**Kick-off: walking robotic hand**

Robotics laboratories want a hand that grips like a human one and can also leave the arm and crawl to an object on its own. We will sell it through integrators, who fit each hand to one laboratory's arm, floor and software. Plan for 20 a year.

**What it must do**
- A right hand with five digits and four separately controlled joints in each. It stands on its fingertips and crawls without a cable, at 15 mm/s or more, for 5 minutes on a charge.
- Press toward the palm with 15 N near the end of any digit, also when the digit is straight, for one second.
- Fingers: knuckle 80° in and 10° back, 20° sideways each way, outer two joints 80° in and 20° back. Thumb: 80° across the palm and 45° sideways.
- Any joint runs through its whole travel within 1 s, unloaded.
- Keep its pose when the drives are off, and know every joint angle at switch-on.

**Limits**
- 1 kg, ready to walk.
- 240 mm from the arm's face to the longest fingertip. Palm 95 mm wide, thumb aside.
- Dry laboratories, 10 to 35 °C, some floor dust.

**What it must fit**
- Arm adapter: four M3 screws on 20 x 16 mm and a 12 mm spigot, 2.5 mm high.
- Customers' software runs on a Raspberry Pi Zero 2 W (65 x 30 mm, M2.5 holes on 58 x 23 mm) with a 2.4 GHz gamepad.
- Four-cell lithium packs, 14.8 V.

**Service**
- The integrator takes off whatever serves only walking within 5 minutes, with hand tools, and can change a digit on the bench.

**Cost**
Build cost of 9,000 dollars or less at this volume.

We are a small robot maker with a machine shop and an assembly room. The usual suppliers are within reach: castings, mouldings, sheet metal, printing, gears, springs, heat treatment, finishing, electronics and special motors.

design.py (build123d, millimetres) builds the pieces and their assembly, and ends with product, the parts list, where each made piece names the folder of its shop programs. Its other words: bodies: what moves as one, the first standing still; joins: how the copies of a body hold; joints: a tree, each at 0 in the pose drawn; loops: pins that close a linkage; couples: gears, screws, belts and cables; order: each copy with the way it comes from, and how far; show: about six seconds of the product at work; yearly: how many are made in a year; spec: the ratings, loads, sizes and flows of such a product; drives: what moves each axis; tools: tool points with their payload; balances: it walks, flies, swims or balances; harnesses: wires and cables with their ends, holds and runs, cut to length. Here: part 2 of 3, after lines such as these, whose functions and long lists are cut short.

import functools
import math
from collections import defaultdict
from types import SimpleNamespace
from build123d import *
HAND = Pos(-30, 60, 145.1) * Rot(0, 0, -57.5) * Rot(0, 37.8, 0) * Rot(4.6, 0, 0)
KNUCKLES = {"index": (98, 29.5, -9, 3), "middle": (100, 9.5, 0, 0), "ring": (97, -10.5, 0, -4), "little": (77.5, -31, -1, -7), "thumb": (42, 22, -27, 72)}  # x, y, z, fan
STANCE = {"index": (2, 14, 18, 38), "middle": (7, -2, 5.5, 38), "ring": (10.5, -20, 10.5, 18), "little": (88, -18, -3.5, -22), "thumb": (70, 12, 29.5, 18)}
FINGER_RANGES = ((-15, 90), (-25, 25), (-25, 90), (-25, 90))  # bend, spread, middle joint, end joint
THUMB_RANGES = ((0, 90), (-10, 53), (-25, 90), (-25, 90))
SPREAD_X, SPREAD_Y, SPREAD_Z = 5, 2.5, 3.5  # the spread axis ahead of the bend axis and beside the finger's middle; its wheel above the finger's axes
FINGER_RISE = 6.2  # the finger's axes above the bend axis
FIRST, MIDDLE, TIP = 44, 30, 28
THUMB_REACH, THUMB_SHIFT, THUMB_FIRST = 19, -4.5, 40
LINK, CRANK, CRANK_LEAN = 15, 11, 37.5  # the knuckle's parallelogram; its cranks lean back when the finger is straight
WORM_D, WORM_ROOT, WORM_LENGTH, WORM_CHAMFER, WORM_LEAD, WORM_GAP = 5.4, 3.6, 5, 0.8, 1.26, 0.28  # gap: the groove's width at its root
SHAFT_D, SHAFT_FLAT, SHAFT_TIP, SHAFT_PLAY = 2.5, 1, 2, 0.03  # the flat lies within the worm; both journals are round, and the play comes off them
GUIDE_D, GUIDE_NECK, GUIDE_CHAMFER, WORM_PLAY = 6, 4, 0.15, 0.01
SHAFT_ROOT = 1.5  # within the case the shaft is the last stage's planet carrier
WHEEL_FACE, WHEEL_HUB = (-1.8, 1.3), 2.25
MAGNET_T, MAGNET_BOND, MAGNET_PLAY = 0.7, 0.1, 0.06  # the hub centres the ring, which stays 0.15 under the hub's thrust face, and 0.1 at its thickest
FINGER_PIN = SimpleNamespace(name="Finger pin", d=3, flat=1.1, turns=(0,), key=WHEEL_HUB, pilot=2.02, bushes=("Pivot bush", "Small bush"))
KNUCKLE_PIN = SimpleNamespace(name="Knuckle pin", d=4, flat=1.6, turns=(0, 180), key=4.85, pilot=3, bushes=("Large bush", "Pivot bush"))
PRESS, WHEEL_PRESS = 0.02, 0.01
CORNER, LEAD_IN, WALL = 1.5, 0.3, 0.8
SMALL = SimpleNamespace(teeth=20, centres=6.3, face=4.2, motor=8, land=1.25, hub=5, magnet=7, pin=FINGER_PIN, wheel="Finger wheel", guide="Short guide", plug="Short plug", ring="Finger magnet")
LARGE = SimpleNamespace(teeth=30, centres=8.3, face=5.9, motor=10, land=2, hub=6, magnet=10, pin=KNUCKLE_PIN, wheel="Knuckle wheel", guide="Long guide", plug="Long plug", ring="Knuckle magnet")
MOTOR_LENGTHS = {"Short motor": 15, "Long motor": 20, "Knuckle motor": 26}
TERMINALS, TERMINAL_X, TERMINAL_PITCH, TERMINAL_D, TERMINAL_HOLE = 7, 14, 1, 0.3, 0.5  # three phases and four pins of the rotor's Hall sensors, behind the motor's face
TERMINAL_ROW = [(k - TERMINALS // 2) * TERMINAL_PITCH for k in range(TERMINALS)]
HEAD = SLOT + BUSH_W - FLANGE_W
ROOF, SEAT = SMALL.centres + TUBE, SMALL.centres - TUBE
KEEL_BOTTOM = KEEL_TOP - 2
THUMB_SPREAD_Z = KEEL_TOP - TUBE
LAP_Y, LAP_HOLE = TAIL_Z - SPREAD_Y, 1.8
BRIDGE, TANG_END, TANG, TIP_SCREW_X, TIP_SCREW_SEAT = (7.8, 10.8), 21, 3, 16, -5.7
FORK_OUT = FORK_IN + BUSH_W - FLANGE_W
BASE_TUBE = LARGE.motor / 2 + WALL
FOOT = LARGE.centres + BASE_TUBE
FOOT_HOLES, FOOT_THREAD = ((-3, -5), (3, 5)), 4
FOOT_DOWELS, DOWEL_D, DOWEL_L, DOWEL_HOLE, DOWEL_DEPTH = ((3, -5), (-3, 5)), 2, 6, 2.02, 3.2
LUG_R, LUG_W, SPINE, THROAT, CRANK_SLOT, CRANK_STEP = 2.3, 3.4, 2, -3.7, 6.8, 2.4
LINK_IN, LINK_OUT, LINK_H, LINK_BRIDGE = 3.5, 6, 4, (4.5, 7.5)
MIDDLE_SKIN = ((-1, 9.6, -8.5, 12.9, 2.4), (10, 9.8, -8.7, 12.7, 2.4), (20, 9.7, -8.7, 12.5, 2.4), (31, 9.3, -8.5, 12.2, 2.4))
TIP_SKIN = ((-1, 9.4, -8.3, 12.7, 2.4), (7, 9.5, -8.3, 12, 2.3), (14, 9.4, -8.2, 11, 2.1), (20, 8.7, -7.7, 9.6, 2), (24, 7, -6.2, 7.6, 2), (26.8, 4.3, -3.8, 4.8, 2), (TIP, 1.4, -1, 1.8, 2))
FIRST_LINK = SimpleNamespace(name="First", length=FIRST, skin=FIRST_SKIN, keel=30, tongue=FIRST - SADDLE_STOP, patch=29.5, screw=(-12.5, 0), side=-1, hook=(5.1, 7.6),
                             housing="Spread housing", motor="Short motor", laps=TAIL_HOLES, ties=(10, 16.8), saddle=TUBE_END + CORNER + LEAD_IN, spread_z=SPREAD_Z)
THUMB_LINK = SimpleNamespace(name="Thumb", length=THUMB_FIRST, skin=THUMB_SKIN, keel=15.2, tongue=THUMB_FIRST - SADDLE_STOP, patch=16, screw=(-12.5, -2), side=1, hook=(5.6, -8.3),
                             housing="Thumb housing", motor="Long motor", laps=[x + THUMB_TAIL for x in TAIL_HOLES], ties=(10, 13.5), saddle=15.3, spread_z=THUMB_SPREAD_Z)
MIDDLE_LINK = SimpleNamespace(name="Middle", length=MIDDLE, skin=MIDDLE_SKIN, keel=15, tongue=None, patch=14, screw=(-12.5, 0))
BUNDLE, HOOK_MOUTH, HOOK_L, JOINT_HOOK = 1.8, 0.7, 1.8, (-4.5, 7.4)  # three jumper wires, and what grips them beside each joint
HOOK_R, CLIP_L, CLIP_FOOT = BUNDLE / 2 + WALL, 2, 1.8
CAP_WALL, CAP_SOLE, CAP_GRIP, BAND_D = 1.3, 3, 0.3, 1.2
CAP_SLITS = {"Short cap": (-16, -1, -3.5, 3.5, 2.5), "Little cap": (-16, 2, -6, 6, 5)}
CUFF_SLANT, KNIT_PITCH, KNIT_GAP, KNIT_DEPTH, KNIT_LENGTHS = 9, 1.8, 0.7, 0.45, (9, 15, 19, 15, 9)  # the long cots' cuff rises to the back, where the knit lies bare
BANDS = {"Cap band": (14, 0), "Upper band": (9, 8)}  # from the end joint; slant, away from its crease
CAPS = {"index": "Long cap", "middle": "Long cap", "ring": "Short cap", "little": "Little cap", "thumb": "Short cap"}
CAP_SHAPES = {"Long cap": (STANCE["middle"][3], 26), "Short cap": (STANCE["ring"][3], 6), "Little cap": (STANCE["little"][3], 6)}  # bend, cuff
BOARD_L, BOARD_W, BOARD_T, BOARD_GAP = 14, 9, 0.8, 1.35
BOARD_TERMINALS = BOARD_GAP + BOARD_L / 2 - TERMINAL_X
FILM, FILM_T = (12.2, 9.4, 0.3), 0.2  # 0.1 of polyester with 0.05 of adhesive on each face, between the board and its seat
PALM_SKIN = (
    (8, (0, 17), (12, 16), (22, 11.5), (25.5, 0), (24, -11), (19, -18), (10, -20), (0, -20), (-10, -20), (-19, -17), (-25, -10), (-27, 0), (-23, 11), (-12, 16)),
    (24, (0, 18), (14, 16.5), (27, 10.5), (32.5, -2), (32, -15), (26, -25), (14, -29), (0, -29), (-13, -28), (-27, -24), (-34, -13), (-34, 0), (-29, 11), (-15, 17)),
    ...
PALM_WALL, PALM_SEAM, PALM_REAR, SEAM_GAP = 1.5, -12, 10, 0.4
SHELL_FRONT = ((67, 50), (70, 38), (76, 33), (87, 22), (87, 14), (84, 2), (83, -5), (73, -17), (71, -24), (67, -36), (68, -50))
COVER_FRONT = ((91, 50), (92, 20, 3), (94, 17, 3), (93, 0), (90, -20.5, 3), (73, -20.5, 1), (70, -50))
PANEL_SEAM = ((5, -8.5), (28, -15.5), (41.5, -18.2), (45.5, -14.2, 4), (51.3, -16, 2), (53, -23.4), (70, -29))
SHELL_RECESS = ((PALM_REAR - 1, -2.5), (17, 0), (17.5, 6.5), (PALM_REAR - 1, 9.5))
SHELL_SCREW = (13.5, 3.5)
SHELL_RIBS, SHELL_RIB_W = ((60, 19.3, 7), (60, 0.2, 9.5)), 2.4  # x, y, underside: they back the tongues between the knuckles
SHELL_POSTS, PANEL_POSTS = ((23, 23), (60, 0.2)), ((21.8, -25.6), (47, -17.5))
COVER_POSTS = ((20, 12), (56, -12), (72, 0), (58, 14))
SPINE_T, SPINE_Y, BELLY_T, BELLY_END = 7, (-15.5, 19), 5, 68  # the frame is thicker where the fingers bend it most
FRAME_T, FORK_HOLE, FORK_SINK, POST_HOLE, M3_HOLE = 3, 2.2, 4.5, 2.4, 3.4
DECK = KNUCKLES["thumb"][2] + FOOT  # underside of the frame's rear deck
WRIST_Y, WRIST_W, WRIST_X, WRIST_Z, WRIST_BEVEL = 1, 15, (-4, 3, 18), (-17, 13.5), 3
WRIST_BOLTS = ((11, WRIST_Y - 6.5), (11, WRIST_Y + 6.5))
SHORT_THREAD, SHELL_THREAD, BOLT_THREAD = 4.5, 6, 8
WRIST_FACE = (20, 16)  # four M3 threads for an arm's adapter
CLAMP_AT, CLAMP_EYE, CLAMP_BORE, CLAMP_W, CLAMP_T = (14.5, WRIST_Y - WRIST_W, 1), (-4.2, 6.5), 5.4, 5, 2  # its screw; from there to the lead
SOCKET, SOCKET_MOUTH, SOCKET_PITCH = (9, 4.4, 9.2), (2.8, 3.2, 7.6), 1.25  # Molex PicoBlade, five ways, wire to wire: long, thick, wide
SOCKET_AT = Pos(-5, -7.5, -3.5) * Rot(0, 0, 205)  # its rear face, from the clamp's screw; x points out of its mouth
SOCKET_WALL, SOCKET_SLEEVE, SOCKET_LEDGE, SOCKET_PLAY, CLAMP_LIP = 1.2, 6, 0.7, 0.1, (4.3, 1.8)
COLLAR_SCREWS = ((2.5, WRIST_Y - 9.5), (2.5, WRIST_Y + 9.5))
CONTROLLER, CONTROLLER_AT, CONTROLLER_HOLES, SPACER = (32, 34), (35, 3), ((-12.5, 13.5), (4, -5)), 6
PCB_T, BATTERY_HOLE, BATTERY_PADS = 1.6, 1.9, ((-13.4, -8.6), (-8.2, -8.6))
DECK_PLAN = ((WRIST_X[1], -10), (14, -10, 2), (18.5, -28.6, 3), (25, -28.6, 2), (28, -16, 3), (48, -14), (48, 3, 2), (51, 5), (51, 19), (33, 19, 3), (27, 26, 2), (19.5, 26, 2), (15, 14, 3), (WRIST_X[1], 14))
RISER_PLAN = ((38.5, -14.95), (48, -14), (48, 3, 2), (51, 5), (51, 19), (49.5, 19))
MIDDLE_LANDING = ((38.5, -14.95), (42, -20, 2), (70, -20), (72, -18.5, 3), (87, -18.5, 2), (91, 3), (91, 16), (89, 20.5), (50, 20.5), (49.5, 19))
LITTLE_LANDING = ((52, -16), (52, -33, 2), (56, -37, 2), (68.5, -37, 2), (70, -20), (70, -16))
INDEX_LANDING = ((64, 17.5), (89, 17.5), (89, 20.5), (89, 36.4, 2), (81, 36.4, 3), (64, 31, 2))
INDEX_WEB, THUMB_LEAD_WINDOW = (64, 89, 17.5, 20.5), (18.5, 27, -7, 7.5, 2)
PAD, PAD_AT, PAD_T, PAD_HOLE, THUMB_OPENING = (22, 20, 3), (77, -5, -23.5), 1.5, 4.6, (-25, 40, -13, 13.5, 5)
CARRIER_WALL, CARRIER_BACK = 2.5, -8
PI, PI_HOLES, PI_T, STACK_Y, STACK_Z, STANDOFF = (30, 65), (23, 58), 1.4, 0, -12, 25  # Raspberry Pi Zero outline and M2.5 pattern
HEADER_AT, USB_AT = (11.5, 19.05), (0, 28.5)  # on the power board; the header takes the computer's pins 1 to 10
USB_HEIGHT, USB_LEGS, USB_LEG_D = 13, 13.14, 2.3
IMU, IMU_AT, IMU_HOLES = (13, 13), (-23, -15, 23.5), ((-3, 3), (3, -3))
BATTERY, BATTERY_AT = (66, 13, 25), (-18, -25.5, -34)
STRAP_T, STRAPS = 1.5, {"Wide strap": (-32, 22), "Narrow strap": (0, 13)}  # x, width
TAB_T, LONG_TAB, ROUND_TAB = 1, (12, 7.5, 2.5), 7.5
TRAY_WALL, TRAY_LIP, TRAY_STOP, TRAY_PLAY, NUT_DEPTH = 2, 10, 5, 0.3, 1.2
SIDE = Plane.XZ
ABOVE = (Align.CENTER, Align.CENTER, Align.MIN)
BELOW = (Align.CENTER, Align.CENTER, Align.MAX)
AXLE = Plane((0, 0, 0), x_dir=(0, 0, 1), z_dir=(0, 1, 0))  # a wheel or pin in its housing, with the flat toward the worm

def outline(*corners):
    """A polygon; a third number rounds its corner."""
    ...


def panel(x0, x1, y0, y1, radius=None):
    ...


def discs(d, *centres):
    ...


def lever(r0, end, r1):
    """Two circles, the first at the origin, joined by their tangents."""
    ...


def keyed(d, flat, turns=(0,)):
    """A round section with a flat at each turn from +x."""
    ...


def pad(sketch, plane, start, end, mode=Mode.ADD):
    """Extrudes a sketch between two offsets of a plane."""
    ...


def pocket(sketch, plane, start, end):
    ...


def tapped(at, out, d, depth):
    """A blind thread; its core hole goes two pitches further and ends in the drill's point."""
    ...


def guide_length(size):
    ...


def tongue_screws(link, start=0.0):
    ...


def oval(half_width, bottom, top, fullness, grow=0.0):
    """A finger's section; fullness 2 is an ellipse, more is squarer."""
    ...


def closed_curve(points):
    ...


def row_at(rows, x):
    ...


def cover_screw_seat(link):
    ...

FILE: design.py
def cap_sections(bend, cuff, outside):
    """From the cuff, on the middle link, over the bent end joint to the sole."""
    grow, flare = (CAP_WALL, 1.4) if outside else (0, 0.9)
    upper = [(x, flare if x == -cuff else 0.3) for x in (-cuff, -cuff + 3, -12, -7) if x == -cuff or -cuff < x < -5]
    rows = [Rot(0, -bend, 0) * (Plane.YZ.offset(x) * oval(*row_at(MIDDLE_SKIN, MIDDLE + x)[1:], grow + ease)) for x, ease in upper]
    rows.append(Rot(0, -bend / 2, 0) * (Plane.YZ * oval(*TIP_SKIN[0][1:], grow + 0.5)))
    for x, *size in TIP_SKIN[1:]:
        dome = max(0, (x - 18) / (TIP - 18))
        rows.append(Plane.YZ.offset(x + CAP_SOLE * dome * outside) * oval(*size, grow * (1 - 0.3 * dome ** 2) if outside else -CAP_GRIP * (dome == 0)))
    return rows


def grip_cap(name):
    bend, cuff = CAP_SHAPES[name]
    with BuildPart() as cap:
        loft(cap_sections(bend, cuff, True))
        loft(cap_sections(bend, cuff, False), mode=Mode.SUBTRACT)
        if name in CAP_SLITS:
            pocket(panel(*CAP_SLITS[name]), Plane.XY, SMALL.centres, 2 * ROOF)
        else:
            side, back = Plane(Rot(0, -bend, 0) * SIDE.location), MIDDLE_SKIN[2][3] + CAP_WALL
            pocket(Pos(-cuff, back) * Rot(0, 0, CUFF_SLANT) * panel(-10, 0.5, -40, 10), side, -16, 16)
            for k, length in enumerate(KNIT_LENGTHS):
                y = (k - len(KNIT_LENGTHS) // 2) * KNIT_PITCH
                floor = back - KNIT_DEPTH - (y / 7) ** 2
                pocket(outline((-cuff - 1, floor + 1.7), (3 - cuff, floor + 0.5), (length - cuff, floor + 0.2), (length - cuff + 1, 20), (-cuff - 1, 20)), side, y - KNIT_GAP / 2, y + KNIT_GAP / 2)
    return cap.part


def make_long_cap():
    return grip_cap("Long cap")


def make_short_cap():
    return grip_cap("Short cap")


def make_little_cap():
    return grip_cap("Little cap")


def cap_band(name):
    x, slant = BANDS[name]
    _, half_width, bottom, top, fullness = row_at(TIP_SKIN, x)
    stretch = 1 / math.cos(math.radians(slant))
    path = (Pos(x, 0, 0) * Rot(0, -slant, 0) * (Plane.YZ * oval(half_width, bottom * stretch, top * stretch, fullness, CAP_WALL + BAND_D / 2 - 0.1))).outer_wire()
    with BuildPart() as band:
        sweep(Plane(path @ 0, z_dir=path % 0) * discs(BAND_D), path)
    return band.part


# ================================================================ Palm

def knuckle(digit):
    """The bend axis of a digit in the hand; the thumb's fork hangs upside down."""
    x, y, z, fan = KNUCKLES[digit]
    return Pos(x, y, z) * Rot(0, 0, fan) * Rot(180 * (digit == "thumb"), 0, 0)


def foot_screws(digit):
    """Where the heads of a fork's two screws lie in the frame, z out of the head."""
    return [knuckle(digit) * Pos(x - LINK, y, -FOOT - (SPINE_T if digit == "thumb" else FRAME_T)) * Rot(180, 0, 0) for x, y in FOOT_HOLES]


def foot_dowels(digit):
    """Where a fork's two dowels leave the frame, z into the fork."""
    return [knuckle(digit) * Pos(x - LINK, y, -FOOT) for x, y in FOOT_DOWELS]


def frame_underside(x):
    return DECK if x < 40 else -FOOT - (BELLY_T if x < BELLY_END else FRAME_T)


def post_foot(x):
    return DECK + FRAME_T if x < 40 else -FOOT


CONTROLLER_POSTS = [(CONTROLLER_AT[0] + x, CONTROLLER_AT[1] + y) for x, y in CONTROLLER_HOLES]


def make_palm_frame():
    """A stepped plate: a rear deck with the thumb under it, and three landings for the fingers, of which the middle and ring fingers share one."""
    index, little = (KNUCKLES[d][2] - FOOT for d in ("index", "little"))
    with BuildPart() as frame:
        pad(outline(*DECK_PLAN), Plane.XY, DECK, DECK + FRAME_T)
        pad(outline(*DECK_PLAN) & panel(0, BELLY_END, *SPINE_Y), Plane.XY, DECK, DECK + SPINE_T)
        pad(outline(*RISER_PLAN), Plane.XY, -FOOT, DECK)
        pad(outline(*MIDDLE_LANDING), Plane.XY, -FOOT - FRAME_T, -FOOT)
        pad(outline(*MIDDLE_LANDING) & panel(0, BELLY_END, -50, 50), Plane.XY, -FOOT - BELLY_T, -FOOT)
        pad(outline(*LITTLE_LANDING), Plane.XY, little - FRAME_T, little)
        pad(panel(*INDEX_WEB), Plane.XY, index, -FOOT)
        pad(outline(*INDEX_LANDING), Plane.XY, index - FRAME_T, index)
        with Locations(*[place for digit in KNUCKLES for place in foot_screws(digit)]):
            CounterSinkHole(FORK_HOLE / 2, FORK_SINK / 2, SPINE_T, 90)
        pocket(discs(DOWEL_HOLE, *[tuple(place.position)[:2] for digit in KNUCKLES for place in foot_dowels(digit)]), Plane.XY, -2 * FOOT, 0)
        pocket(discs(M3_HOLE, *WRIST_BOLTS), Plane.XY, -2 * FOOT, 0)
        pocket(panel(*THUMB_LEAD_WINDOW), Plane.XY, -2 * FOOT, 0)
        pocket(discs(POST_HOLE, *SHELL_POSTS, *PANEL_POSTS), Plane.XY, -2 * FOOT, 0)
        pocket(discs(2, *COVER_POSTS, *CONTROLLER_POSTS), Plane.XY, -2 * FOOT, 0)  # M2
    return frame.part


def wrist_section(grow=0.0, top=None):
    y0, y1, z0, z1 = WRIST_Y - WRIST_W - grow, WRIST_Y + WRIST_W + grow, WRIST_Z[0] - grow, top or WRIST_Z[1] + grow
    bevel = WRIST_BEVEL + 0.6 * grow
    return outline((y0 + bevel, z0), (y1 - bevel, z0), (y1, z0 + bevel), (y1, z1 - bevel), (y1 - bevel, z1), (y0 + bevel, z1), (y0, z1 - bevel), (y0, z0 + bevel))


WRIST_CENTRE = (WRIST_Y, -3)
WRIST_THREADS = [(WRIST_CENTRE[0] + i * WRIST_FACE[0] / 2, WRIST_CENTRE[1] + k * WRIST_FACE[1] / 2) for i in (-1, 1) for k in (-1, 1)]


def make_wrist_block():
    with BuildPart() as block:
        pad(wrist_section(), Plane.YZ, WRIST_X[0], WRIST_X[2])
        pocket(panel(WRIST_X[1], WRIST_X[2], WRIST_Z[0], DECK + SPINE_T), SIDE, -2 * WRIST_W, 2 * WRIST_W)
        pocket(discs(12, WRIST_CENTRE), Plane.YZ, WRIST_X[0], WRIST_X[0] + 3)  # pilot for an arm's adapter
        for y, z in WRIST_THREADS:
            tapped((WRIST_X[0], y, z), (-1, 0, 0), 3, SHORT_THREAD)
        for x, y in WRIST_BOLTS:
            tapped((x, y, DECK + SPINE_T), (0, 0, -1), 3, BOLT_THREAD)
        for x, y in COLLAR_SCREWS:
            tapped((x, y, WRIST_Z[1]), (0, 0, 1), 3, SHORT_THREAD)
        tapped((*SHELL_SCREW, WRIST_Z[1]), (0, 0, 1), 2, SHELL_THREAD)
        tapped(CLAMP_AT, (0, -1, 0), 2, SHORT_THREAD)
    return block.part


def socket_section(thick, wide, grow=0.0):
    return panel(-thick / 2 - grow, thick / 2 + grow, -wide / 2 - grow, wide / 2 + grow)


def make_lead_clamp():
    """Grips the battery lead at the wrist block, so that no pull reaches the solder; the two wires are pressed in one after the other.
    Its sleeve holds the hand's data socket, and a lip under the block keeps it from turning"""
    (y, z), rear, collar = CLAMP_EYE, -CLAMP_LIP[0], -CARRIER_WALL - 0.5
    mouth, under = Plane(SOCKET_AT * Plane.YZ.location), DECK + SPINE_T - CLAMP_AT[2]
    bottom = SOCKET_AT.position.Z - SOCKET[2] / 2 - SOCKET_WALL
    flank = [tuple((SOCKET_AT * Pos(x, -SOCKET[1] / 2)).position)[:2] for x in (-SOCKET_WALL, SOCKET_SLEEVE)]
    with BuildPart() as clamp:
        pad(discs(-2 * y, CLAMP_EYE) + panel(-CLAMP_T, 0, under + LEAD_IN, z), Plane.YZ, -CLAMP_W / 2, CLAMP_W / 2)
        pad(outline((rear, 0), (0, 0), (0, collar), *flank, (rear - 2, collar), (rear, collar)), Plane.XY, bottom, -CLAMP_W / 2)
        pad(panel(rear, -0.5, 0, CLAMP_LIP[1]), Plane.XY, bottom, under)
        pad(socket_section(*SOCKET[1:], SOCKET_WALL), mouth, -SOCKET_WALL, SOCKET_SLEEVE)
        pocket(socket_section(*SOCKET[1:], SOCKET_PLAY), mouth, 0, SOCKET_SLEEVE)
        pocket(socket_section(SOCKET[1], SOCKET[2] - 2 * SOCKET_LEDGE), mouth, -SOCKET_WALL, 0)
        pocket(discs(CLAMP_BORE, CLAMP_EYE) + panel(3 * y, y, z - CLAMP_BORE / 4, z + CLAMP_BORE / 4), Plane.YZ, -CLAMP_W, CLAMP_W)
        pocket(discs(2.3), SIDE, -16, 16)
    return clamp.part


@functools.cache
def palm_body(inset=0.0):
    """The palm's skin, or the room that lies inset within it."""
    faces = []
    for x, *points in PALM_SKIN:
        ring = [Vector(p) for p in points[7:] + points[:7]]
        inward = [(ring[(k + 1) % len(ring)] - p).normalized() + (p - ring[k - 1]).normalized() for k, p in enumerate(ring)]
        faces.append(Plane.YZ.offset(x) * closed_curve([p + Vector(t.Y, -t.X).normalized() * inset for p, t in zip(ring, inward)]))
    with BuildPart() as body:
        loft(faces)
    return body.part


@functools.cache
def back_of_hand():
    """The back shell and the side panel in one."""
    posts = SHELL_POSTS + PANEL_POSTS
    with BuildPart() as room:
        add(palm_body(PALM_WALL))
        pocket(panel(0, PALM_REAR + PALM_WALL, -50, 50), Plane.XY, -50, 50)
        pocket(panel(0, WRIST_X[2] + 1, -4, 11), Plane.XY, WRIST_Z[1], 50)
        for x, y in posts:
            pocket(discs(5, (x, y)), Plane.XY, post_foot(x), 50)
        for x, y, z in SHELL_RIBS:
            pocket(panel(x, PALM_SKIN[-1][0], y - SHELL_RIB_W / 2, y + SHELL_RIB_W / 2), Plane.XY, z, 50)
    with BuildPart() as shell:
        add(palm_body())
        add(room.part, mode=Mode.SUBTRACT)
        pad(outline((PALM_REAR, -50), (PALM_REAR, 50), *SHELL_FRONT), Plane.XY, PALM_SEAM, 50, Mode.INTERSECT)
        for x, y in posts:
            foot = post_foot(x)
            pad(discs(5, (x, y)), Plane.XY, foot, 0)
            pocket(discs(1.7, (x, y)), Plane.XY, foot, foot + 8)
        pocket(wrist_section(0.3, WRIST_Z[1]), Plane.YZ, 0, PALM_REAR + 2 * PALM_WALL)
        pocket(outline(*SHELL_RECESS), Plane.XY, WRIST_Z[1] + 1, 50)
        pocket(discs(2.3, SHELL_SCREW), Plane.XY, 0, 50)
        pocket(panel(-40, -13, 2 * PALM_SEAM, 12.5, 3), Plane.YZ, 0, PALM_REAR + 2 * PALM_WALL)  # way in for the module's leads
        pocket(panel(0, 16.5, 2 * PALM_SEAM, 12.5, 3), SIDE, 22, 50)
        for digit in ("index", "middle", "ring", "little"):
            back = -15 if digit == "little" else -24.5
            pocket(panel(back, LINK, -4.8, 4.8, 3), Plane(knuckle(digit)), 0, 30)
            pocket(panel(back + 4, LINK, -LINK_OUT - 0.6, LINK_OUT + 0.6, 2), Plane(knuckle(digit)), 0, 30)
            pocket(lever(CRANK + LUG_R + 0.3, (-LINK, 0), CRANK + LUG_R + 0.3), Plane(knuckle(digit) * SIDE.location), -LINK_OUT - 0.4, LINK_OUT + 0.4)
    return shell.part


def seam_side(way):
    return outline(*[(x, y + way * SEAM_GAP / 2, *radius) for x, y, *radius in PANEL_SEAM], (100, PANEL_SEAM[-1][1]), (100, way * 50), (PANEL_SEAM[0][0], way * 50))


def make_back_shell():
    with BuildPart() as shell:
        add(back_of_hand())
        pad(seam_side(1), Plane.XY, -50, 50, Mode.INTERSECT)
    return shell.part


def make_side_panel():
    with BuildPart() as shell:
        add(back_of_hand())
        pad(seam_side(-1), Plane.XY, -50, 50, Mode.INTERSECT)
    return shell.part


def make_palm_cover():
    # The palm's side of the skin
    plan = outline((PALM_REAR, -50), (PALM_REAR, 50), *COVER_FRONT)
    with BuildSketch() as inner_plan:
        add(plan)
        offset(amount=-PALM_WALL)
    with BuildPart() as room:
        add(palm_body(PALM_WALL))
        pad(inner_plan.sketch, Plane.XY, -50, 0, Mode.INTERSECT)
        for x, y in COVER_POSTS:
            pocket(discs(6.6, (x, y)), Plane.XY, -50, frame_underside(x))
    with BuildPart() as cover:
        add(palm_body())
        with BuildSketch(Plane(PAD_AT)):  # a flat land for the pad
            RectangleRounded(*PAD)
        extrude(amount=PALM_SEAM - PAD_AT[2])
        add(room.part, mode=Mode.SUBTRACT)
        pad(plan, Plane.XY, -50, PALM_SEAM, Mode.INTERSECT)
        for x, y in COVER_POSTS:
            pocket(discs(2.3, (x, y)), Plane.XY, -50, 0)
            pocket(discs(4.4, (x, y)), Plane.XY, -50, frame_underside(x) - 2)
        pocket(wrist_section(0.3), Plane.YZ, 0, PALM_REAR + 2 * PALM_WALL)
        pocket(panel(-LINK, LINK, -FORK_OUT - 0.4, FORK_OUT + 0.4), Plane(knuckle("index")), -9, 9)
        pocket(panel(*THUMB_OPENING), Plane(knuckle("thumb")), -5.5, 30)
    return cover.part


PAD_SCREW = (COVER_POSTS[2][0] - PAD_AT[0], COVER_POSTS[2][1] - PAD_AT[1])


def make_palm_pad():
    with BuildPart() as cushion:
        with BuildSketch():
            RectangleRounded(*PAD)
            add(discs(PAD_HOLE, PAD_SCREW), mode=Mode.SUBTRACT)
        extrude(amount=PAD_T)
    return cushion.part


# ================================================================ Boards

def make_joint_board():
    with BuildPart() as board:
        pad(panel(-BOARD_L / 2, BOARD_L / 2, -BOARD_W / 2, BOARD_W / 2, 0.5), Plane.XY, 0, BOARD_T)
        pocket(discs(TERMINAL_HOLE, *[(BOARD_TERMINALS, y) for y in TERMINAL_ROW]), Plane.XY, 0, BOARD_T)
    return board.part


def make_board_film():
    with BuildPart() as film:
        with BuildSketch():
            RectangleRounded(*FILM)
        extrude(amount=FILM_T)
    return film.part


def bare_board(size, thickness, radius, hole, holes):
    pad(panel(-size[0] / 2, size[0] / 2, -size[1] / 2, size[1] / 2, radius), Plane.XY, 0, thickness)
    pocket(discs(hole, *holes), Plane.XY, 0, thickness)


def make_palm_controller():
    with BuildPart() as board:
        bare_board(CONTROLLER, PCB_T, 1, 2.2, CONTROLLER_HOLES)
        pocket(discs(BATTERY_HOLE, *BATTERY_PADS), Plane.XY, 0, PCB_T)
    return board.part


STACK_HOLES = [(i * PI_HOLES[0] / 2, k * PI_HOLES[1] / 2) for k in (1, -1) for i in (1, -1)]
STACK = Plane((CARRIER_BACK, STACK_Y, STACK_Z), x_dir=(0, -1, 0), z_dir=(-1, 0, 0))  # the boards stand across the wrist


def make_power_board():
    with BuildPart() as board:
        bare_board(PI, PCB_T, 3, 2.7, STACK_HOLES)
        pocket(discs(USB_LEG_D, *[(USB_AT[0] + side * USB_LEGS / 2, USB_AT[1]) for side in (-1, 1)]), Plane.XY, 0, PCB_T)
    return board.part


# ================================================================ Module

TRAY_Y = BATTERY_AT[1] + BATTERY[1] / 2
TRAY_Z = (BATTERY_AT[2] - BATTERY[2] / 2, BATTERY_AT[2] + BATTERY[2] / 2)
TRAY_X = (BATTERY_AT[0] - BATTERY[0] / 2, BATTERY_AT[0] + BATTERY[0] / 2)


def make_module_carrier():
    """A collar over the wrist block, a back plate for the boards, a shelf for the inertial sensor and a tray for the battery."""
    top, bottom = STACK_Z + PI[1] / 2, STACK_Z - PI[1] / 2
    left, right, post = WRIST_Y - WRIST_W - CARRIER_WALL, WRIST_Y + WRIST_W + CARRIER_WALL, STACK_Y - PI[0] / 2 - 3.3
    with BuildPart() as carrier:
        pad(wrist_section(CARRIER_WALL), Plane.YZ, CARRIER_BACK, PALM_REAR - 0.3)
        pad(outline((left, bottom, 2), (right - 4.5, bottom, 3), (right, -18), (right, 12), (right - 5, top, 2), (left + 1.5, top, 1), (left, 12)), Plane.YZ, CARRIER_BACK, CARRIER_BACK + 5)
        pocket(wrist_section(0.2, WRIST_Z[1]), Plane.YZ, WRIST_X[0], PALM_REAR)
        pocket(discs(M3_HOLE, *COLLAR_SCREWS), Plane.XY, 0, top)
        pocket(panel(-14.6, 14.6, -25.5, 25.5, 1), STACK, -2.5, 0)  # room under the power board
        pocket(panel(-8, 8, -30, 31.5, 1), STACK, -2.5, 0)
        pocket(discs(2.8, *STACK_HOLES), STACK, -6, 0)
        for x, y in STACK_HOLES:  # slots for captive nuts
            pocket(panel(x - 2.7, x + 2.7, y - math.copysign(3.2, y), y + math.copysign(9, y)), STACK, -NUT_DEPTH - 2.4, -NUT_DEPTH)
        rear, front = IMU_AT[0] - IMU[0] / 2, IMU_AT[0] + IMU[0] / 2
        pad(outline((rear, 16.5), (CARRIER_BACK - 9, 16.5), (CARRIER_BACK - 3, 7), (CARRIER_BACK + 5, 7), (CARRIER_BACK + 5, 13), (CARRIER_BACK, 13), (front, IMU_AT[2]), (rear, IMU_AT[2])), SIDE, -post - 3, -post)
        pad(panel(IMU_AT[0] - IMU[0] / 2, IMU_AT[0] + IMU[0] / 2, IMU_AT[1] - IMU[1] / 2, IMU_AT[1] + IMU[1] / 2, 1), Plane.XY, IMU_AT[2] - 3.5, IMU_AT[2])
        pocket(discs(1.3, *[(IMU_AT[0] + x, IMU_AT[1] + y) for x, y in IMU_HOLES]), Plane.XY, IMU_AT[2] - 4.5, IMU_AT[2])
        pad(panel(TRAY_Y - TRAY_LIP, TRAY_Y + TRAY_WALL, TRAY_Z[0] - TRAY_WALL, TRAY_Z[0] + TRAY_STOP, 1), Plane.YZ, TRAY_X[0] - TRAY_PLAY - TRAY_WALL, TRAY_X[1] + TRAY_PLAY + TRAY_WALL)
        pocket(panel(TRAY_Y - TRAY_LIP, TRAY_Y, *TRAY_Z), Plane.YZ, TRAY_X[0] - TRAY_PLAY, TRAY_X[1] + TRAY_PLAY)  # leaves a lip at each end of the pack
        pad(outline((TRAY_Y, TRAY_Z[1]), (TRAY_Y, TRAY_Z[0]), (TRAY_Y + TRAY_WALL, TRAY_Z[0]), (TRAY_Y + TRAY_WALL, TRAY_Z[1], 1)), Plane.YZ, TRAY_X[0], PALM_REAR - 1)
        pad(panel(TRAY_Y, left + 1, bottom + 2, TRAY_Z[1] - 1), Plane.YZ, CARRIER_BACK - 6, CARRIER_BACK + 1.2)
        x, width = STRAPS["Narrow strap"]
        pocket(panel(TRAY_Y + TRAY_WALL, TRAY_Y + TRAY_WALL + STRAP_T + 0.2, bottom - 5, TRAY_Z[1] + STRAP_T + 0.2), Plane.YZ, x - width / 2 - 0.2, PALM_REAR)
    return carrier.part


def strap_loop(grow):
    outer, inner = BATTERY_AT[1] - BATTERY[1] / 2 - grow, TRAY_Y + TRAY_WALL + grow
    return outline((outer, TRAY_Z[0] - TRAY_WALL - grow, 3 + grow), (inner, TRAY_Z[0] - TRAY_WALL - grow, 1 + grow), (inner, TRAY_Z[1] + grow, 1 + grow), (outer, TRAY_Z[1] + grow, 2 + grow))


def strap(name):
    half = STRAPS[name][1] / 2
    with BuildPart() as loop:
        pad(strap_loop(STRAP_T), Plane.YZ, -half, half)
        pocket(strap_loop(0), Plane.YZ, -half, half)
    return loop.part


def make_wide_strap():
    return strap("Wide strap")


def make_narrow_strap():
    return strap("Narrow strap")


def make_long_tab():
    with BuildPart() as tab:
        with BuildSketch():
            RectangleRounded(*LONG_TAB)
        extrude(amount=TAB_T)
    return tab.part


def make_round_tab():
    with BuildPart() as tab:
        Cylinder(ROUND_TAB / 2, TAB_T, align=ABOVE)
    return tab.part


# ================================================================ Bought parts

def gearmotor(name, size):
    """The case, behind its face at z = 0; the pins stand toward +x."""
    with BuildPart() as case:
        Cylinder(size.motor / 2, MOTOR_LENGTHS[name], align=BELOW)
        chamfer(case.edges().filter_by(GeomType.CIRCLE), LEAD_IN)
        pocket(discs(SHAFT_D), Plane.XY, -SHAFT_ROOT, 0)
        pad(discs(TERMINAL_D, *[(y, -TERMINAL_X) for y in TERMINAL_ROW]), Plane.YZ, 0, size.motor / 2 + WALL + FILM_T + BOARD_T + 0.3)
    return case.part

def motor_shaft(size):
    with BuildPart() as shaft:
        pad(discs(SHAFT_D - SHAFT_PLAY), Plane.XY, SHAFT_PLAY - SHAFT_ROOT, guide_length(size) - 0.1)
        pad(keyed(SHAFT_D - SHAFT_PLAY, SHAFT_FLAT), Plane.XY, 0, guide_length(size) + WORM_LENGTH - 0.1)
        pad(discs(SHAFT_TIP - SHAFT_PLAY), Plane.XY, 0, 2 * size.face + WALL - 0.1)
        chamfer(shaft.edges().sort_by(Axis.Z)[-1], GUIDE_CHAMFER)
    return shaft.part


def ring_magnet(size):
    with BuildPart() as ring:
        Cylinder(size.magnet / 2, MAGNET_T, align=ABOVE)
        Hole(size.hub / 2)
    return ring.part


def hexagon(across_flats):
    with BuildSketch() as sketch:
        RegularPolygon(across_flats / 2, 6, major_radius=False)
    return sketch.sketch


SPACER_THREADS = {2: 4.5, 2.5: 8}
HEADS = {("low head", 1.6): (3, 0.5, 0.9), ("ISO4762", 1.6): (3, 1.6, 1.5), ("ISO4762", 2): (3.8, 2, 1.5), ("ISO4762", 3): (5.5, 3, 2.5), ("ISO7380", 2.5): (4.7, 1.3, 1.5), ("ISO10642", 2): (4.48, 1.24, 1.3)}  # across, high, key


def screw(standard, d, length):
    across, high, key = HEADS[standard, d]
    with BuildPart() as part:
        Cylinder(d / 2, length, align=BELOW)
        if standard == "ISO10642":
            Cone(d / 2, across / 2, high, align=BELOW)
        else:
            Cylinder(across / 2, high, align=ABOVE)
            fillet(part.edges().sort_by(Axis.Z)[-1], 0.8 * high if standard == "ISO7380" else 0.12 * d)
        top = 0 if standard == "ISO10642" else high
        pocket(hexagon(key), Plane.XY, top - 0.55 * high, top)
    return part.part


def tapping_screw(d, length):
    with BuildPart() as part:
        revolve(SIDE * outline((0, -length), (0.2, -length), (d / 2, 0.8 * d - length), (d / 2, 0), (0.95 * d, 0), (0.95 * d, 0.8 * d, 0.4 * d), (0, 0.8 * d)), Axis.Z)
        for turn in (0, 90):
            pocket(Rot(0, 0, turn) * panel(-d / 2, d / 2, -d / 9, d / 9), Plane.XY, 0.4 * d, d)
    return part.part


def hex_spacer(across_flats, thread, length, stud=0):
    with BuildPart() as part:
        pad(hexagon(across_flats), Plane.XY, 0, length)
        pocket(discs(thread), Plane.XY, length - SPACER_THREADS[thread] if stud else 0, length)
        if stud:
            Cylinder(thread / 2, stud, align=BELOW)
    return part.part


def make_computer():
    """Raspberry Pi Zero 2 W; its parts stand on the far side, its header on the near one."""
    with BuildPart() as computer:
        bare_board(PI, PI_T, 3, 2.75, STACK_HOLES)
        for x0, x1, y0, y1, high in ((-4, 8, 19, 31, 1.4), (-8, 7, -2, 13, 1.2), (-6, 6, -18, -6, 1.6), (-15.5, -8, 14.5, 25.7, 3.2), (-16, -10.4, -12.7, -5.1, 2.7), (-16, -10.4, -25.3, -17.7, 2.7)):
            pad(panel(x0, x1, y0, y1), Plane.XY, PI_T, PI_T + high)  # card holder, processor, radio, video and two USB sockets
    return computer.part


def make_stacking_header():
    with BuildPart() as header:
        Box(5.08, 12.7, STANDOFF, align=ABOVE)
    return header.part


def make_usb_socket():
    """Upright USB-A receptacle."""
    with BuildPart() as socket:
        pad(panel(-6.55, 6.55, -2.85, 2.85, 0.6), Plane.XY, 0, USB_HEIGHT)
        pocket(panel(-6, 6, -2.25, 2.25), Plane.XY, USB_HEIGHT - 9, USB_HEIGHT)
        for x in (-3, 3):
            pocket(panel(x - 1, x + 1, 6, 10), SIDE, -3, 3)
    return socket.part


def make_link_socket():
    with BuildPart() as socket:
        pad(socket_section(*SOCKET[1:]), Plane.YZ, 0, SOCKET[0])
        pocket(socket_section(*SOCKET_MOUTH[1:]), Plane.YZ, SOCKET[0] - SOCKET_MOUTH[0], SOCKET[0])
    return socket.part


def make_receiver():
    with BuildPart() as receiver:
        pad(panel(-7.3, 7.3, -3.5, 3.5, 1.2), Plane.XY, 1, 9)
        chamfer(receiver.edges().group_by(Axis.Z)[-1], 0.8)
        pad(panel(-6, 6, -2.25 - PRESS / 2, 2.25 + PRESS / 2), Plane.XY, -9, 1)  # USB-A plug, 12 x 4.5
    return receiver.part


def make_inertial_board():
    with BuildPart() as board:
        bare_board(IMU, PCB_T, 1, 1.8, IMU_HOLES)
        pad(panel(1.5, 4.5, 1.5, 4), Plane.XY, PCB_T, PCB_T + 0.9)
    return board.part


def make_battery():
    with BuildPart() as battery:
        Box(*BATTERY)
        fillet(battery.edges(), 2)
    return battery.part


# ================================================================ Assembly
# Screws that go into metal get threadlocker; worms, guides, bushes and link pins are greased.

PLACES, BODIES = defaultdict(list), defaultdict(list, palm=[])
JOINS, JOINTS, LOOPS, COUPLES, DRIVES, TOOLS, LOADS, ORDER, HARNESSES = ([] for _ in range(9))
X, Y, Z = Vector(1, 0, 0), Vector(0, 1, 0), Vector(0, 0, 1)
OVER = Rot(180, 0, 0)
FORK_CLIP = Pos(-23, 6.9, BASE_TUBE - LARGE.centres + HOOK_R) * Rot(0, 0, 205) * OVER
RAIL_CLIP = Pos(-16.8, 6.4, SEAT - HOOK_R)
LINK_SOCKET = HAND * Pos(CLAMP_AT) * SOCKET_AT
OVER_THUMB = ((18, -0.5, 15), (6, 2, 15), (6, 4.5, 20), (-8, 9, 40))  # the way by which the palm cover slips over the thumb


def bent(**angles):
    return {f"{name} bend": angle - STANCE[name][0] for name, angle in angles.items()}


# As in a human hand, a finger has its whole range only when its neighbours give way.
RING_STRAIGHT = {"ring spread": -STANCE["ring"][1]}
GIVE_WAY = {"index spread": bent(middle=-15, index=35), "middle spread": bent(middle=-15, index=35, ring=70), "ring spread": bent(ring=-15, middle=80),
            "little spread": bent(ring=-15, little=42) | RING_STRAIGHT, "ring bend": RING_STRAIGHT}


def put(piece, place, body="palm"):
    """Places a copy on a body and gives its name."""
    PLACES[piece].append(place)
    BODIES[body].append(name := f"{piece}-{len(PLACES[piece])}")
    return name


def point(frame, *at):
    return [round(v, 4) for v in (frame * Pos(*at or (0, 0, 0))).position]


def shift(frame, move):
    return [round(v, 6) for v in (frame * Pos(move)).position - frame.position]


def way(frame, direction):
    return shift(frame, direction.normalized())


def winding_step(name, frame, *moves):
    return {"put": [name], "path": [shift(frame, move) for move in moves]}


def step(names, frame, direction, travel=25):
    return {"put": names if isinstance(names, list) else [names], "from": way(frame, direction), "travel": travel}


def group(name, steps):
    ORDER.append({"group": name, "steps": steps})
    return "@" + name


def hinge(name, on, moves, frame, axis, limits=None, angle=0):
    JOINTS.append({"name": name, "type": "hinge", "on": on, "moves": moves, "at": point(frame), "axis": way(frame, axis)})
    if limits:
        JOINTS[-1]["range"] = [v - angle for v in limits]
    if name in GIVE_WAY:
        JOINTS[-1]["after"] = GIVE_WAY[name]


def pivot(kind, housing, frame, turned, fixed, moving):
    """Two bronze bushes in a housing, and the pin that runs in them. Its pilot finds the bores, then its flat enters, and its head last."""
    pin, steps = put(kind.name, turned * AXLE.location, moving), []
    for side, bush in zip((1, -1), kind.bushes):
        seated = put(bush, frame * Pos(0, side * (HEAD if kind is FINGER_PIN else FORK_OUT), 0) * Rot(90 * side, 0, 0), fixed)
        JOINS.append([seated, housing, "press"])
        steps.append(step(seated, frame, Y * side, 8))
    return pin, steps


# Gearmotors, made to order: nine slots in iron round a six-pole rotor with two linear Hall sensors, and two planetary stages. The worm's guide and
# plug are the output's only bearings. Along the case, the stages take 5.5 (knuckle 7), end turns, rotor bearings and sensors 4.5 (5), and the
# stator's stack 5, 10 and 14. ratio: planetary; kt: the rotor's N m an ampere; amps, limit: in the winding, rated and for one second
GEARMOTORS = {"Short motor": SimpleNamespace(ratio=36, kt=0.005, amps=0.2, limit=0.5),  # 21 ohms: 0.8 W rated, 10.5 V at the limit
              "Long motor": SimpleNamespace(ratio=36, kt=0.0053, amps=0.4, limit=1),  # 10 ohms: 1.6 W, 10 V; the thumb's spread is held to 0.4 A for walking
              "Knuckle motor": SimpleNamespace(ratio=24, kt=0.0065, amps=0.64, limit=1.6)}  # 4.1 ohms: 1.7 W, 6.6 V; set to 1 A for walking
THUMB_LIMIT = 1.7  # for one second in the thumb's root motor, which presses on the longest lever; 7 V
PLANET_EFFICIENCY, TOP_RPM = 0.8, 19400  # the boards cap the rotors; the stages bear 20000 rpm for seconds and 12000 without end
# The peak is for pressing, near standstill. A motor draws current only while its joint moves; the worm holds the load. A first link sheds
# 1.5 W, which is the rated load for a third of the time, or walking without end; each board cuts its current back above 60 C.
WORM_EFFICIENCY = 0.28  # mesh, thrust face, journals and pivot bushes at a friction of 0.1; the worm locks itself


def shaft_torque(rating, amps):
    return rating.kt * amps * rating.ratio * PLANET_EFFICIENCY


def worm_drive(joint, piece, motor, size, frame, angle, fixed, moving, turns=None, sense=1):
    """A housing with its gearmotor, worm, guide, plug, board, bushes, wheel and pin. angle: the wheel's turn about the frame's y."""
    rotor, turned = f"{joint} worm", frame * Rot(0, angle, 0)
    housing = put(piece, frame * OVER if size is LARGE else frame, fixed)
    along = frame * Pos(0, 0, size.centres) * Rot(0, 90, 0)
    face, spin = along * Pos(0, 0, -size.face), Rot(0, 0, -size.teeth * angle)
    case, shaft, worm = put(motor, face, fixed), put(f"{motor} shaft", face * spin, rotor), put("Worm", along * spin, rotor)
    guide, plug = put(size.guide, face, fixed), put(size.plug, along * Pos(0, 0, size.face) * OVER, fixed)
    wheel, magnet = put(size.wheel, turned * AXLE.location, moving), put(size.ring, turned * AXLE.location * Pos(0, 0, WHEEL_FACE[1] + MAGNET_BOND), moving)
    seat = frame * Pos(-size.face - BOARD_GAP - BOARD_L / 2, 0, size.centres - size.motor / 2 - WALL - FILM_T) * OVER
    board, film = put("Joint board", seat, fixed), put("Board film", seat * Pos((BOARD_L - FILM[0]) / 2, 0, -FILM_T), fixed)
    pin, bushes = pivot(size.pin, housing, frame, turned, fixed, moving)
    # The worm is turned through the wheel's slot until the shaft's flat enters. The motor sits in retaining compound, which cures before any
    # grease goes in, and the board's holes clock it. The magnet is bonded with epoxy.
    JOINS.extend([[guide, housing, "press"], [plug, housing, "press"], [case, housing, "glue"], [film, housing, "glue"], [board, film, "glue"], [board, case, "solder"],
                  [magnet, wheel, "glue"], [pin, wheel, "press"]])
    COUPLES.append({"follows": rotor, "drive": turns or joint, "ratio": -size.teeth * sense, "between": [worm, wheel]})
    rating, gain = GEARMOTORS[motor], size.teeth * WORM_EFFICIENCY
    limit = THUMB_LIMIT if joint == "thumb bend" else rating.limit
    DRIVES.append({"joint": joint, "by": [case, shaft], "rated": round(shaft_torque(rating, rating.amps) * gain, 2), "peak": round(shaft_torque(rating, limit) * gain, 2),
                   "speed": round(TOP_RPM * 6 / rating.ratio / size.teeth)})
    gear = group(f"{joint} wheel", [{"put": [wheel]}, step(magnet, frame, Y, 8)])
    steps = [{"put": [housing]}, *bushes, *[step(part, frame, -X, 50) for part in (plug, worm, guide, [case, shaft])],
             *[winding_step(part, frame, Z * -1.6, X * -35) for part in (film, board)], step(gear, frame, -Z)]
    return SimpleNamespace(housing=housing, board=board, seat=seat, pin=pin, frame=frame, steps=steps, amps=rating.amps, rotor=(rotor, fixed, rotor, along, Z))


def covers(link, frame, drive, body):
    """The ribbed patch and the two cover halves of a link."""
    patch = put(f"{link.name} patch", drive.frame, body)
    back, under = put(f"{link.name} back cover", frame, body), put(f"{link.name} palm cover", frame, body)
    fixing = put("Tip screw" if link is THUMB_LINK else "Cover screw", drive.frame * Pos(*link.screw, cover_screw_seat(link)) * OVER, body)
    JOINS.extend([[patch, drive.housing, "glue"], [back, drive.housing, "snap"]])
    return back, [step(patch, frame, Z), step(back, frame, Z), winding_step(under, frame, Z * -4.5, X * 7, Z * -25), step(fixing, frame, -Z)]


def digit(name):
    """One finger or the thumb, from its fork to its cap."""
    thumb, angles = name == "thumb", STANCE[name]
    link, limits = (THUMB_LINK, THUMB_RANGES) if thumb else (FIRST_LINK, FINGER_RANGES)
    bend, spread, middle, end = (f"{name} {joint}" for joint in ("bend", "spread", "middle joint", "end joint"))
    on_crank, on_link, on_cross, on_first, on_middle, on_end = (f"{name} {body}" for body in ("crank", "link", "cross", "first link", "middle link", "end link"))
    swing = 90 - angles[0] if thumb else angles[0]
    base = HAND * knuckle(name)
    cross = base * Rot(0, swing, 0)
    crank = base * Pos(-LINK, 0, 0) * Rot(0, swing - CRANK_LEAN, 0)
    bar = crank * Pos(0, 0, CRANK) * Rot(0, CRANK_LEAN - swing, 0)
    if thumb:
        root = cross * Pos(THUMB_SHIFT, 0, THUMB_REACH) * Rot(0, -90, 0) * OVER * Rot(0, 0, -angles[1])
        first = root * Pos(0, SPREAD_Y, -THUMB_SPREAD_Z)
    else:
        root = cross * Pos(SPREAD_X, SPREAD_Y, FINGER_RISE + SPREAD_Z) * Rot(0, 0, angles[1])
        first = root * Pos(0, -SPREAD_Y, -SPREAD_Z)
    second = first * Pos(link.length, 0, 0) * Rot(0, angles[2], 0)
    third = second * Pos(MIDDLE, 0, 0) * Rot(0, angles[3], 0)

    hinge(bend, "palm", on_cross, base, -Y if thumb else Y, limits[0], angles[0])
    hinge(spread, on_cross, on_first, root, -Z if thumb else Z, limits[1], angles[1])
    hinge(middle, on_first, on_middle, second, Y, limits[2], angles[2])
    hinge(end, on_middle, on_end, third, Y, limits[3], angles[3])
    hinge(on_crank, "palm", on_crank, crank, Y)
    hinge(on_link, on_crank, on_link, bar, Y)
    LOOPS.append({"between": [on_link, on_cross], "at": point(bar, LINK, 0, 0), "axis": way(bar, Y)})

    drives = [worm_drive(bend, "Knuckle fork", "Knuckle motor", LARGE, base * Pos(-LINK, 0, 0) * OVER, CRANK_LEAN - swing, "palm", on_crank, on_crank, -1),
              worm_drive(spread, link.housing, link.motor, SMALL, root * Plane((0, 0, 0), x_dir=-X, z_dir=Y * link.side).location, angles[1], on_first, on_cross),
              worm_drive(middle, f"{link.name} frame", "Long motor", SMALL, first * Pos(link.length, 0, 0), angles[2], on_first, on_middle),
              worm_drive(end, "Middle frame", "Short motor", SMALL, second * Pos(MIDDLE, 0, 0), angles[3], on_middle, on_end)]
    for drive in drives:
        hinge(*drive.rotor)
    fork, spreader, upper, lower = drives

    yoke, arm, coupler = put("Thumb cross" if thumb else "Cross piece", cross, on_cross), put("Crank", crank, on_crank), put("Knuckle link", bar, on_link)
    dowels = [put("Link pin", bar * Pos(x, 0, 0) * AXLE.location, on_link) for x in (0, LINK)]
    main_pin, main_bushes = pivot(KNUCKLE_PIN, fork.housing, base, cross, "palm", on_cross)
    laps = [put("Lap screw", first * Pos(x, link.side * LAP_Y, KEEL_BOTTOM) * OVER, on_first) for x in link.laps]
    ties = [put("Tongue screw", first * Pos(*at, ROOF), on_first) for at in tongue_screws(link)]
    bone, tip, cap = put("End frame", third, on_end), put("Fingertip", third, on_end), put(CAPS[name], third, on_end)
    cord = "Cap band" if CAPS[name] == "Short cap" else "Upper band"
    tip_screw, band = put("Tip screw", third * Pos(TIP_SCREW_X, 0, TIP_SCREW_SEAT) * OVER, on_end), put(cord, third, on_end)
    JOINS.extend([[fork.pin, arm, "press"], [main_pin, yoke, "press"], [spreader.pin, yoke, "press"], [upper.pin, lower.housing, "press"], [lower.pin, bone, "press"],
                  *[[dowel, coupler, "press"] for dowel in dowels], [cap, tip, "press"], [band, cap, "tie"]])  # the cap is stretched over the tip
    TOOLS.append({"on": tip, "at": point(third, TIP, 0, 0), "payload_kg": 0.3})  # a third of the robot on each tip, as it walks
    LOADS.append({"on": tip, "newtons": 15, "way": way(third, Z), "at": point(third, TIP - 4, 0, -6)})

    (_, middle_covers), (back, first_covers) = covers(MIDDLE_LINK, second, lower, on_middle), covers(link, first, upper, on_first)
    grips = {"fork": (put("Wire clip", base * FORK_CLIP), base * FORK_CLIP), "in": (back, first * Pos(*link.hook)),
             "out": (back, upper.frame * Pos(*JOINT_HOOK)), "rail": (put("Wire clip", lower.frame * RAIL_CLIP, on_middle), lower.frame * RAIL_CLIP)}
    for drive, (clip, place) in ((fork, grips["fork"]), (lower, grips["rail"])):
        JOINS.append([clip, drive.housing, "glue"])
        drive.steps.append(step(clip, place, -Z, 8))
    for drive, body in ((upper, on_first), (lower, on_middle)):  # each guard is bedded in silicone, and peels out for greasing
        JOINS.append([guard := put("Gear guard", drive.frame, body), drive.housing, "glue"])
        drive.steps.append(step(guard, drive.frame, X - Z, 15))
    next(joint for joint in JOINTS if joint["name"] == end)["flexes"] = cap  # the joint turns on its pin, and the cap only bends with it
    first_link = group(on_first, [*upper.steps, step(group(spread + " drive", spreader.steps), first, -X, 40), step(laps, first, -Z), step(ties, first, Z),
                                  step(yoke, first, -X), step(spreader.pin, spreader.frame, Y)])
    middle_link = group(on_middle, [*lower.steps, step(bone, third, X), step(lower.pin, third, Y)])
    whole = group(name, [
        *fork.steps, *main_bushes, step(arm, crank, Z), step(fork.pin, fork.frame, Y), step(first_link, cross, Z), step(main_pin, base, Y),
        winding_step(coupler, base, Z * 2, Z * 10 - X * 30), step(dowels, base, Y), step(middle_link, second, X), step(upper.pin, second, Y),
        *first_covers, *middle_covers, step(tip, third, X), step(tip_screw, third, -Z), step(cap, third, X, 60), {"put": [band], "in_place": "tied"}])
    screws = [put("Thumb fork screw" if thumb else "Fork screw", HAND * place) for place in foot_screws(name)]
    return SimpleNamespace(group=whole, screws=screws, base=base, cross=cross, first=first, second=second, drives=drives, grips=grips)


def palm():
    """Frame, wrist, controller and shells, with the five digits."""
    frame, wrist = put("Palm frame", HAND), put("Wrist block", HAND)
    digits = {name: digit(name) for name in KNUCKLES}
    steps = [{"put": [frame]}, step(wrist, HAND, Z), step([put("Wrist bolt", HAND * Pos(*at, DECK) * OVER) for at in WRIST_BOLTS], HAND, -Z)]
    for name in ("middle", "ring", "index", "little", "thumb"):
        dowels = [put("Fork dowel", HAND * place * Pos(0, 0, DOWEL_DEPTH - DOWEL_L)) for place in foot_dowels(name)]
        JOINS.extend([dowel, frame, "glue"] for dowel in dowels)  # retaining compound
        steps += [step(dowels, digits[name].base, Z), step(digits[name].group, digits[name].base, Z, 130), step(digits[name].screws, digits[name].base, -Z)]
    seat = HAND * Pos(*CONTROLLER_AT, DECK + SPINE_T + SPACER)
    board, clamp, socket = put("Palm controller", seat), put("Lead clamp", HAND * Pos(CLAMP_AT)), put("Link socket", LINK_SOCKET)
    holder = group("lead clamp", [{"put": [clamp]}, step(socket, LINK_SOCKET, X)])
    steps += [step([put("Board spacer", seat * Pos(*at, -SPACER)) for at in CONTROLLER_HOLES], HAND, Z), step(board, HAND, Z),
              step([put("Palm screw", seat * Pos(*at, PCB_T)) for at in CONTROLLER_HOLES], HAND, Z),
              step(holder, HAND, -Y), step(last := put("Palm screw", HAND * Pos(CLAMP_AT) * Rot(90, 0, 0) * Pos(0, 0, CLAMP_T)), HAND, -Y)]
    closing = [step(put("Side panel", HAND), HAND, Z, 50), step(put("Back shell", HAND), HAND, Z, 50),
               step(put("Palm screw", HAND * Pos(*SHELL_SCREW, WRIST_Z[1] + 1)), HAND, Z),
               step([put("Shell screw", HAND * Pos(x, y, frame_underside(x)) * OVER) for x, y in SHELL_POSTS + PANEL_POSTS], HAND, -Z, 140),
               winding_step(cover := put("Palm cover", HAND), digits["thumb"].base, Z * 10, *map(Vector, OVER_THUMB), Z * 60),
               step(cushion := put("Palm pad", HAND * Pos(PAD_AT) * Pos(0, 0, -PAD_T)), HAND, -Z, 150),
               step([put("Palm screw", HAND * Pos(x, y, frame_underside(x) - 2) * OVER) for x, y in COVER_POSTS], HAND, -Z)]
    JOINS.extend([[cushion, cover, "glue"], [socket, clamp, "glue"]])
    return SimpleNamespace(digits=digits, board=board, steps=steps, closing=closing, clamp=clamp, socket=socket, wired=last)


def module():
    """Carrier, board stack and battery."""
    stack = HAND * STACK.location
    top, sensor_seat = stack * Pos(0, 0, PCB_T + STANDOFF), HAND * Pos(IMU_AT)
    carrier, board, computer, sensor = put("Module carrier", HAND), put("Power board", stack), put("Computer", top), put("Inertial board", sensor_seat)
    nuts = [put("Stack nut", stack * Pos(*at, -NUT_DEPTH - 2) * Rot(0, 0, 30)) for at in STACK_HOLES]
    header, socket = put("Stacking header", stack * Pos(*HEADER_AT, PCB_T)), put("USB socket", stack * Pos(*USB_AT, PCB_T))
    receiver, battery = put("Receiver", stack * Pos(*USB_AT, PCB_T + USB_HEIGHT)), put("Battery", HAND * Pos(BATTERY_AT))
    straps = [put(name, HAND * Pos(x, 0, 0)) for name, (x, _) in STRAPS.items()]
    tabs = [put("Long tab", HAND * Pos(-38, -28.5, TRAY_Z[1] + STRAP_T) * Rot(0, 0, -50)), put("Round tab", HAND * Pos(-1, -30.5, TRAY_Z[1] + STRAP_T))]
    # The receiver is plugged in; the straps close by hook and loop, and have their tabs sewn on beforehand
    JOINS.extend([[header, board, "solder"], [socket, board, "solder"], [receiver, socket, "press"], *[[tab, loop, "sew"] for tab, loop in zip(tabs, straps)],
                  *[[loop, held, "tie"] for loop in straps for held in (carrier, battery)]])
    fitted = group("power board", [{"put": [board]}, step([header, socket], stack, Z), step(receiver, stack, Z)])
    whole = group("module", [
        {"put": [carrier]}, step(nuts[:2], HAND, Z), step(nuts[2:], HAND, -Z), winding_step(fitted, HAND, X * -3, Y * 50),
        step([put("Stack spacer", stack * Pos(*at, PCB_T)) for at in STACK_HOLES], stack, Z, 40),
        step(sensor, HAND, Z), step([put("Sensor screw", sensor_seat * Pos(*at, PCB_T)) for at in IMU_HOLES], HAND, Z),
        step(computer, stack, Z), step([put("Stack screw", top * Pos(*at, PI_T)) for at in STACK_HOLES], stack, Z)])
    closing = [step(battery, HAND, -Y, 40), {"put": straps, "in_place": "wound"}, step(tabs, HAND, Z - Y)]
    screws = [put("Collar screw", HAND * Pos(*at, WRIST_Z[1] + CARRIER_WALL)) for at in COLLAR_SCREWS]
    return SimpleNamespace(steps=[step(whole, HAND, -X, 40), step(screws, HAND, Z)], board=board, stack=stack, computer=computer, sensor=sensor, battery=battery, wired=screws[-1], closing=closing, strapped=tabs[-1])


PALM, PACK = palm(), module()
ORDER.extend(PALM.steps + PALM.closing + PACK.steps + PACK.closing)


# ================================================================ Wiring
# VBAT 14.8 V, 7.7 A with all motors at their rating and 14.3 A for a second: battery, XT30 pair (the main disconnect), battery lead,
#     12 A fuse on the palm controller, and through a 1 A fuse to the power board, whose monitor watches each cell and the pack's thermistor.
# VSYS 14.8 V, 0.3 A: behind the power board's latching switch, which its button closes; it feeds the 5 V converter and the palm controller.
#     The monitor's alarm opens it, and so does the computer at 3.3 V a cell or 60 C; VM then falls too, and only the monitor stays on the pack.
#     Hand and module part at the XT30 pair and the link socket; an arm's cable takes the same two, and bridges VLINK to VSYS.
# VM 14.8 V, 1.4 A a finger and 1.6 A for the thumb, 3 A for a second: behind the controller's switch and a slow 2.5 A fuse for each digit.
#     The gamepad's stop opens the switch; so do a flat battery and a computer or gamepad that is silent for 0.1 s. A digit's lead takes VM,
#     GND and its one-wire bus to the knuckle's joint board, and three jumpers chain the other three boards. All bear 3 A without end.
# Each joint board drives the three phases of the motor that is soldered into it, and reads its Hall sensors and the magnet on its wheel.
# 5 V, 1 A: converter on the power board, for the computer and the receiver.
# 3.3 V: a regulator on each board; the computer feeds the inertial sensor through the sensor lead.

BUS_NETS, JUMPER_WIRE, LEAD_WIRE = ("VM", "GND", "BUS"), "AWG26 PTFE flex", "AWG26 silicone"
LEAD_LENGTHS = {"index": 26, "middle": 19, "ring": 19, "little": 23, "thumb": 27}
FINGER_JUMPERS, THUMB_JUMPERS = (40, 7, 18), (55, 10, 30)  # over the knuckle, on to the spread board, along the first link
FLAT_OUT = Z * 0.45 - Y  # wires lie flat on their pads and leave over the board's edge


def pads(drive, ref, out=Z):
    return {"board": drive.board, "ref": ref, "out": way(drive.seat, out)}


def harness(name, after, first, second, via, wires, holds=None, **run):
    HARNESSES.append({"name": name, "after": after, "ends": {"a": first, "b": second}, "holds": holds or {}, "runs": [{"via": ["a", *via, "b"], **run}],
                      "wires": [[net, f"a.{a}", f"b.{b}", size, amps] for net, a, b, size, amps in wires]})


def bus(size, fed, colours=("red", "black", "white"), nets=BUS_NETS):
    amps = round(sum(drive.amps for drive in fed), 1)
    return [(net, pin, pin, f"{size} {colour}", amps if pin < 3 else 0.01) for pin, (net, colour) in enumerate(zip(nets, colours), 1)]


def along(frame, *points):
    return [point(frame, *p) for p in points]


def jumpers(name, d):
    """Three wires from board to board; they cross the joints at their axes, beside the pins, and are gripped on both sides."""
    fork, spreader, upper, lower = d.drives
    thumb = name == "thumb"
    loop, inside, link = THUMB_JUMPERS if thumb else FINGER_JUMPERS
    held = lambda *names: {n: {"by": d.grips[n][0], "at": point(d.grips[n][1]), "along": way(d.grips[n][1], X)} | ({"after": d.grips[n][0]} if n in ("in", "out") else {}) for n in names}
    knuckle_way = along(d.base, (-17, 8.6, -0.5), (-10, 8.7, 0), (-2, 8.7, 0)) + along(d.first, *[(-10, -12, -9), (-1, -10, -2)] if thumb else [(0, 8.2, -1.5)])
    link_way = along(d.first, (15.5, -5.8, -4), (17, -5, -0.3), (17.5, 0, 0.4), (18, 5, 0.3), (21, 8, -0.9)) if thumb else along(d.first, (17, 5.5, -0.6), (22, 5.5, -1.8), (26.5, 4.5, -2.1))
    joint_way = along(upper.frame, (0, 7.4, 0)) + along(d.second, (7, 7.3, -0.3))
    harness(f"{name} knuckle jumper", upper.pin, pads(fork, "J2"), pads(spreader, "J2", Z - X / 3), [15, *along(d.base, (-25.5, -0.5, 1.5), (-26, 4, 0.4)), "fork", loop, *knuckle_way, "in", inside],
            bus(JUMPER_WIRE, d.drives[1:], ["black"] * 3), held("fork", "in"))
    harness(f"{name} link jumper", upper.pin, pads(spreader, "J1", Z if thumb else Z + X / 3), pads(upper, "J1", FLAT_OUT if thumb else Z - X), [link, *link_way], bus(JUMPER_WIRE, d.drives[2:]))
    harness(f"{name} joint jumper", upper.pin, pads(upper, "J2", FLAT_OUT + X * 0.4), pads(lower, "J2", FLAT_OUT - X / 2), [5, "out", 18, *joint_way, "rail", 10], bus(JUMPER_WIRE, d.drives[3:]), held("out", "rail"))


def pack_lead(at, out, row, pitch):
    return {"on": PACK.battery, "by": "lead", "at": point(HAND, *at), "out": way(HAND, out), "row": way(HAND, row), "pitch": pitch}


def battery_lead():
    """The battery's own tail, an XT30 pair behind the computer, and the braided arch over the wrist."""
    wires = [("GND", 1, 1, "AWG16 silicone black", 8.5), ("VBAT", 2, 2, "AWG16 silicone red", 8.5)]
    # The pair hangs in the lead, on a foam pad behind the computer
    plug = lambda out, mate: {"on": PACK.computer, "by": "XT30", "at": point(HAND, -40.5, 4, -6), "out": way(HAND, out), "row": way(HAND, Y), "mates": mate}
    harness("battery tail", PACK.strapped, pack_lead((TRAY_X[0], -23, -29), Y - X, Z, 3), plug(-Z, "battery lead.a"), [48, *along(HAND, (-54, -13, -30), (-46, 0, -29))], wires)
    harness("battery lead", PALM.wired, plug(Z, "battery tail.b") | {"after": PACK.wired}, {"board": PALM.board, "ref": "J6"}, [], wires)
    HARNESSES[-1] |= {
        "holds": {"braid": {"at": point(HAND, -27, -25.7, 32), "along": way(HAND, Vector(3, -0.3, -2.6))}, "sleeve": {"at": point(HAND, -4, -23, 12), "along": way(HAND, Vector(3, 0.5, -2.1))},
                  "clamp": {"by": PALM.clamp, "at": point(HAND * Pos(CLAMP_AT), 0, *CLAMP_EYE), "along": way(HAND, X)}},
        "runs": [{"via": ["a", 70, *along(HAND, (-42, 5.5, 18), (-43, 1, 34), (-42, -9, 42), (-36, -20, 40)), "braid"], "cover": "braid", "dressed": True},
                 {"via": ["braid", 31, "sleeve"], "cover": "shrink", "dressed": True},
                 {"via": ["sleeve", 21, "clamp", 22, *along(HAND, (22.5, -13, 10)), "b"], "dressed": True}]}
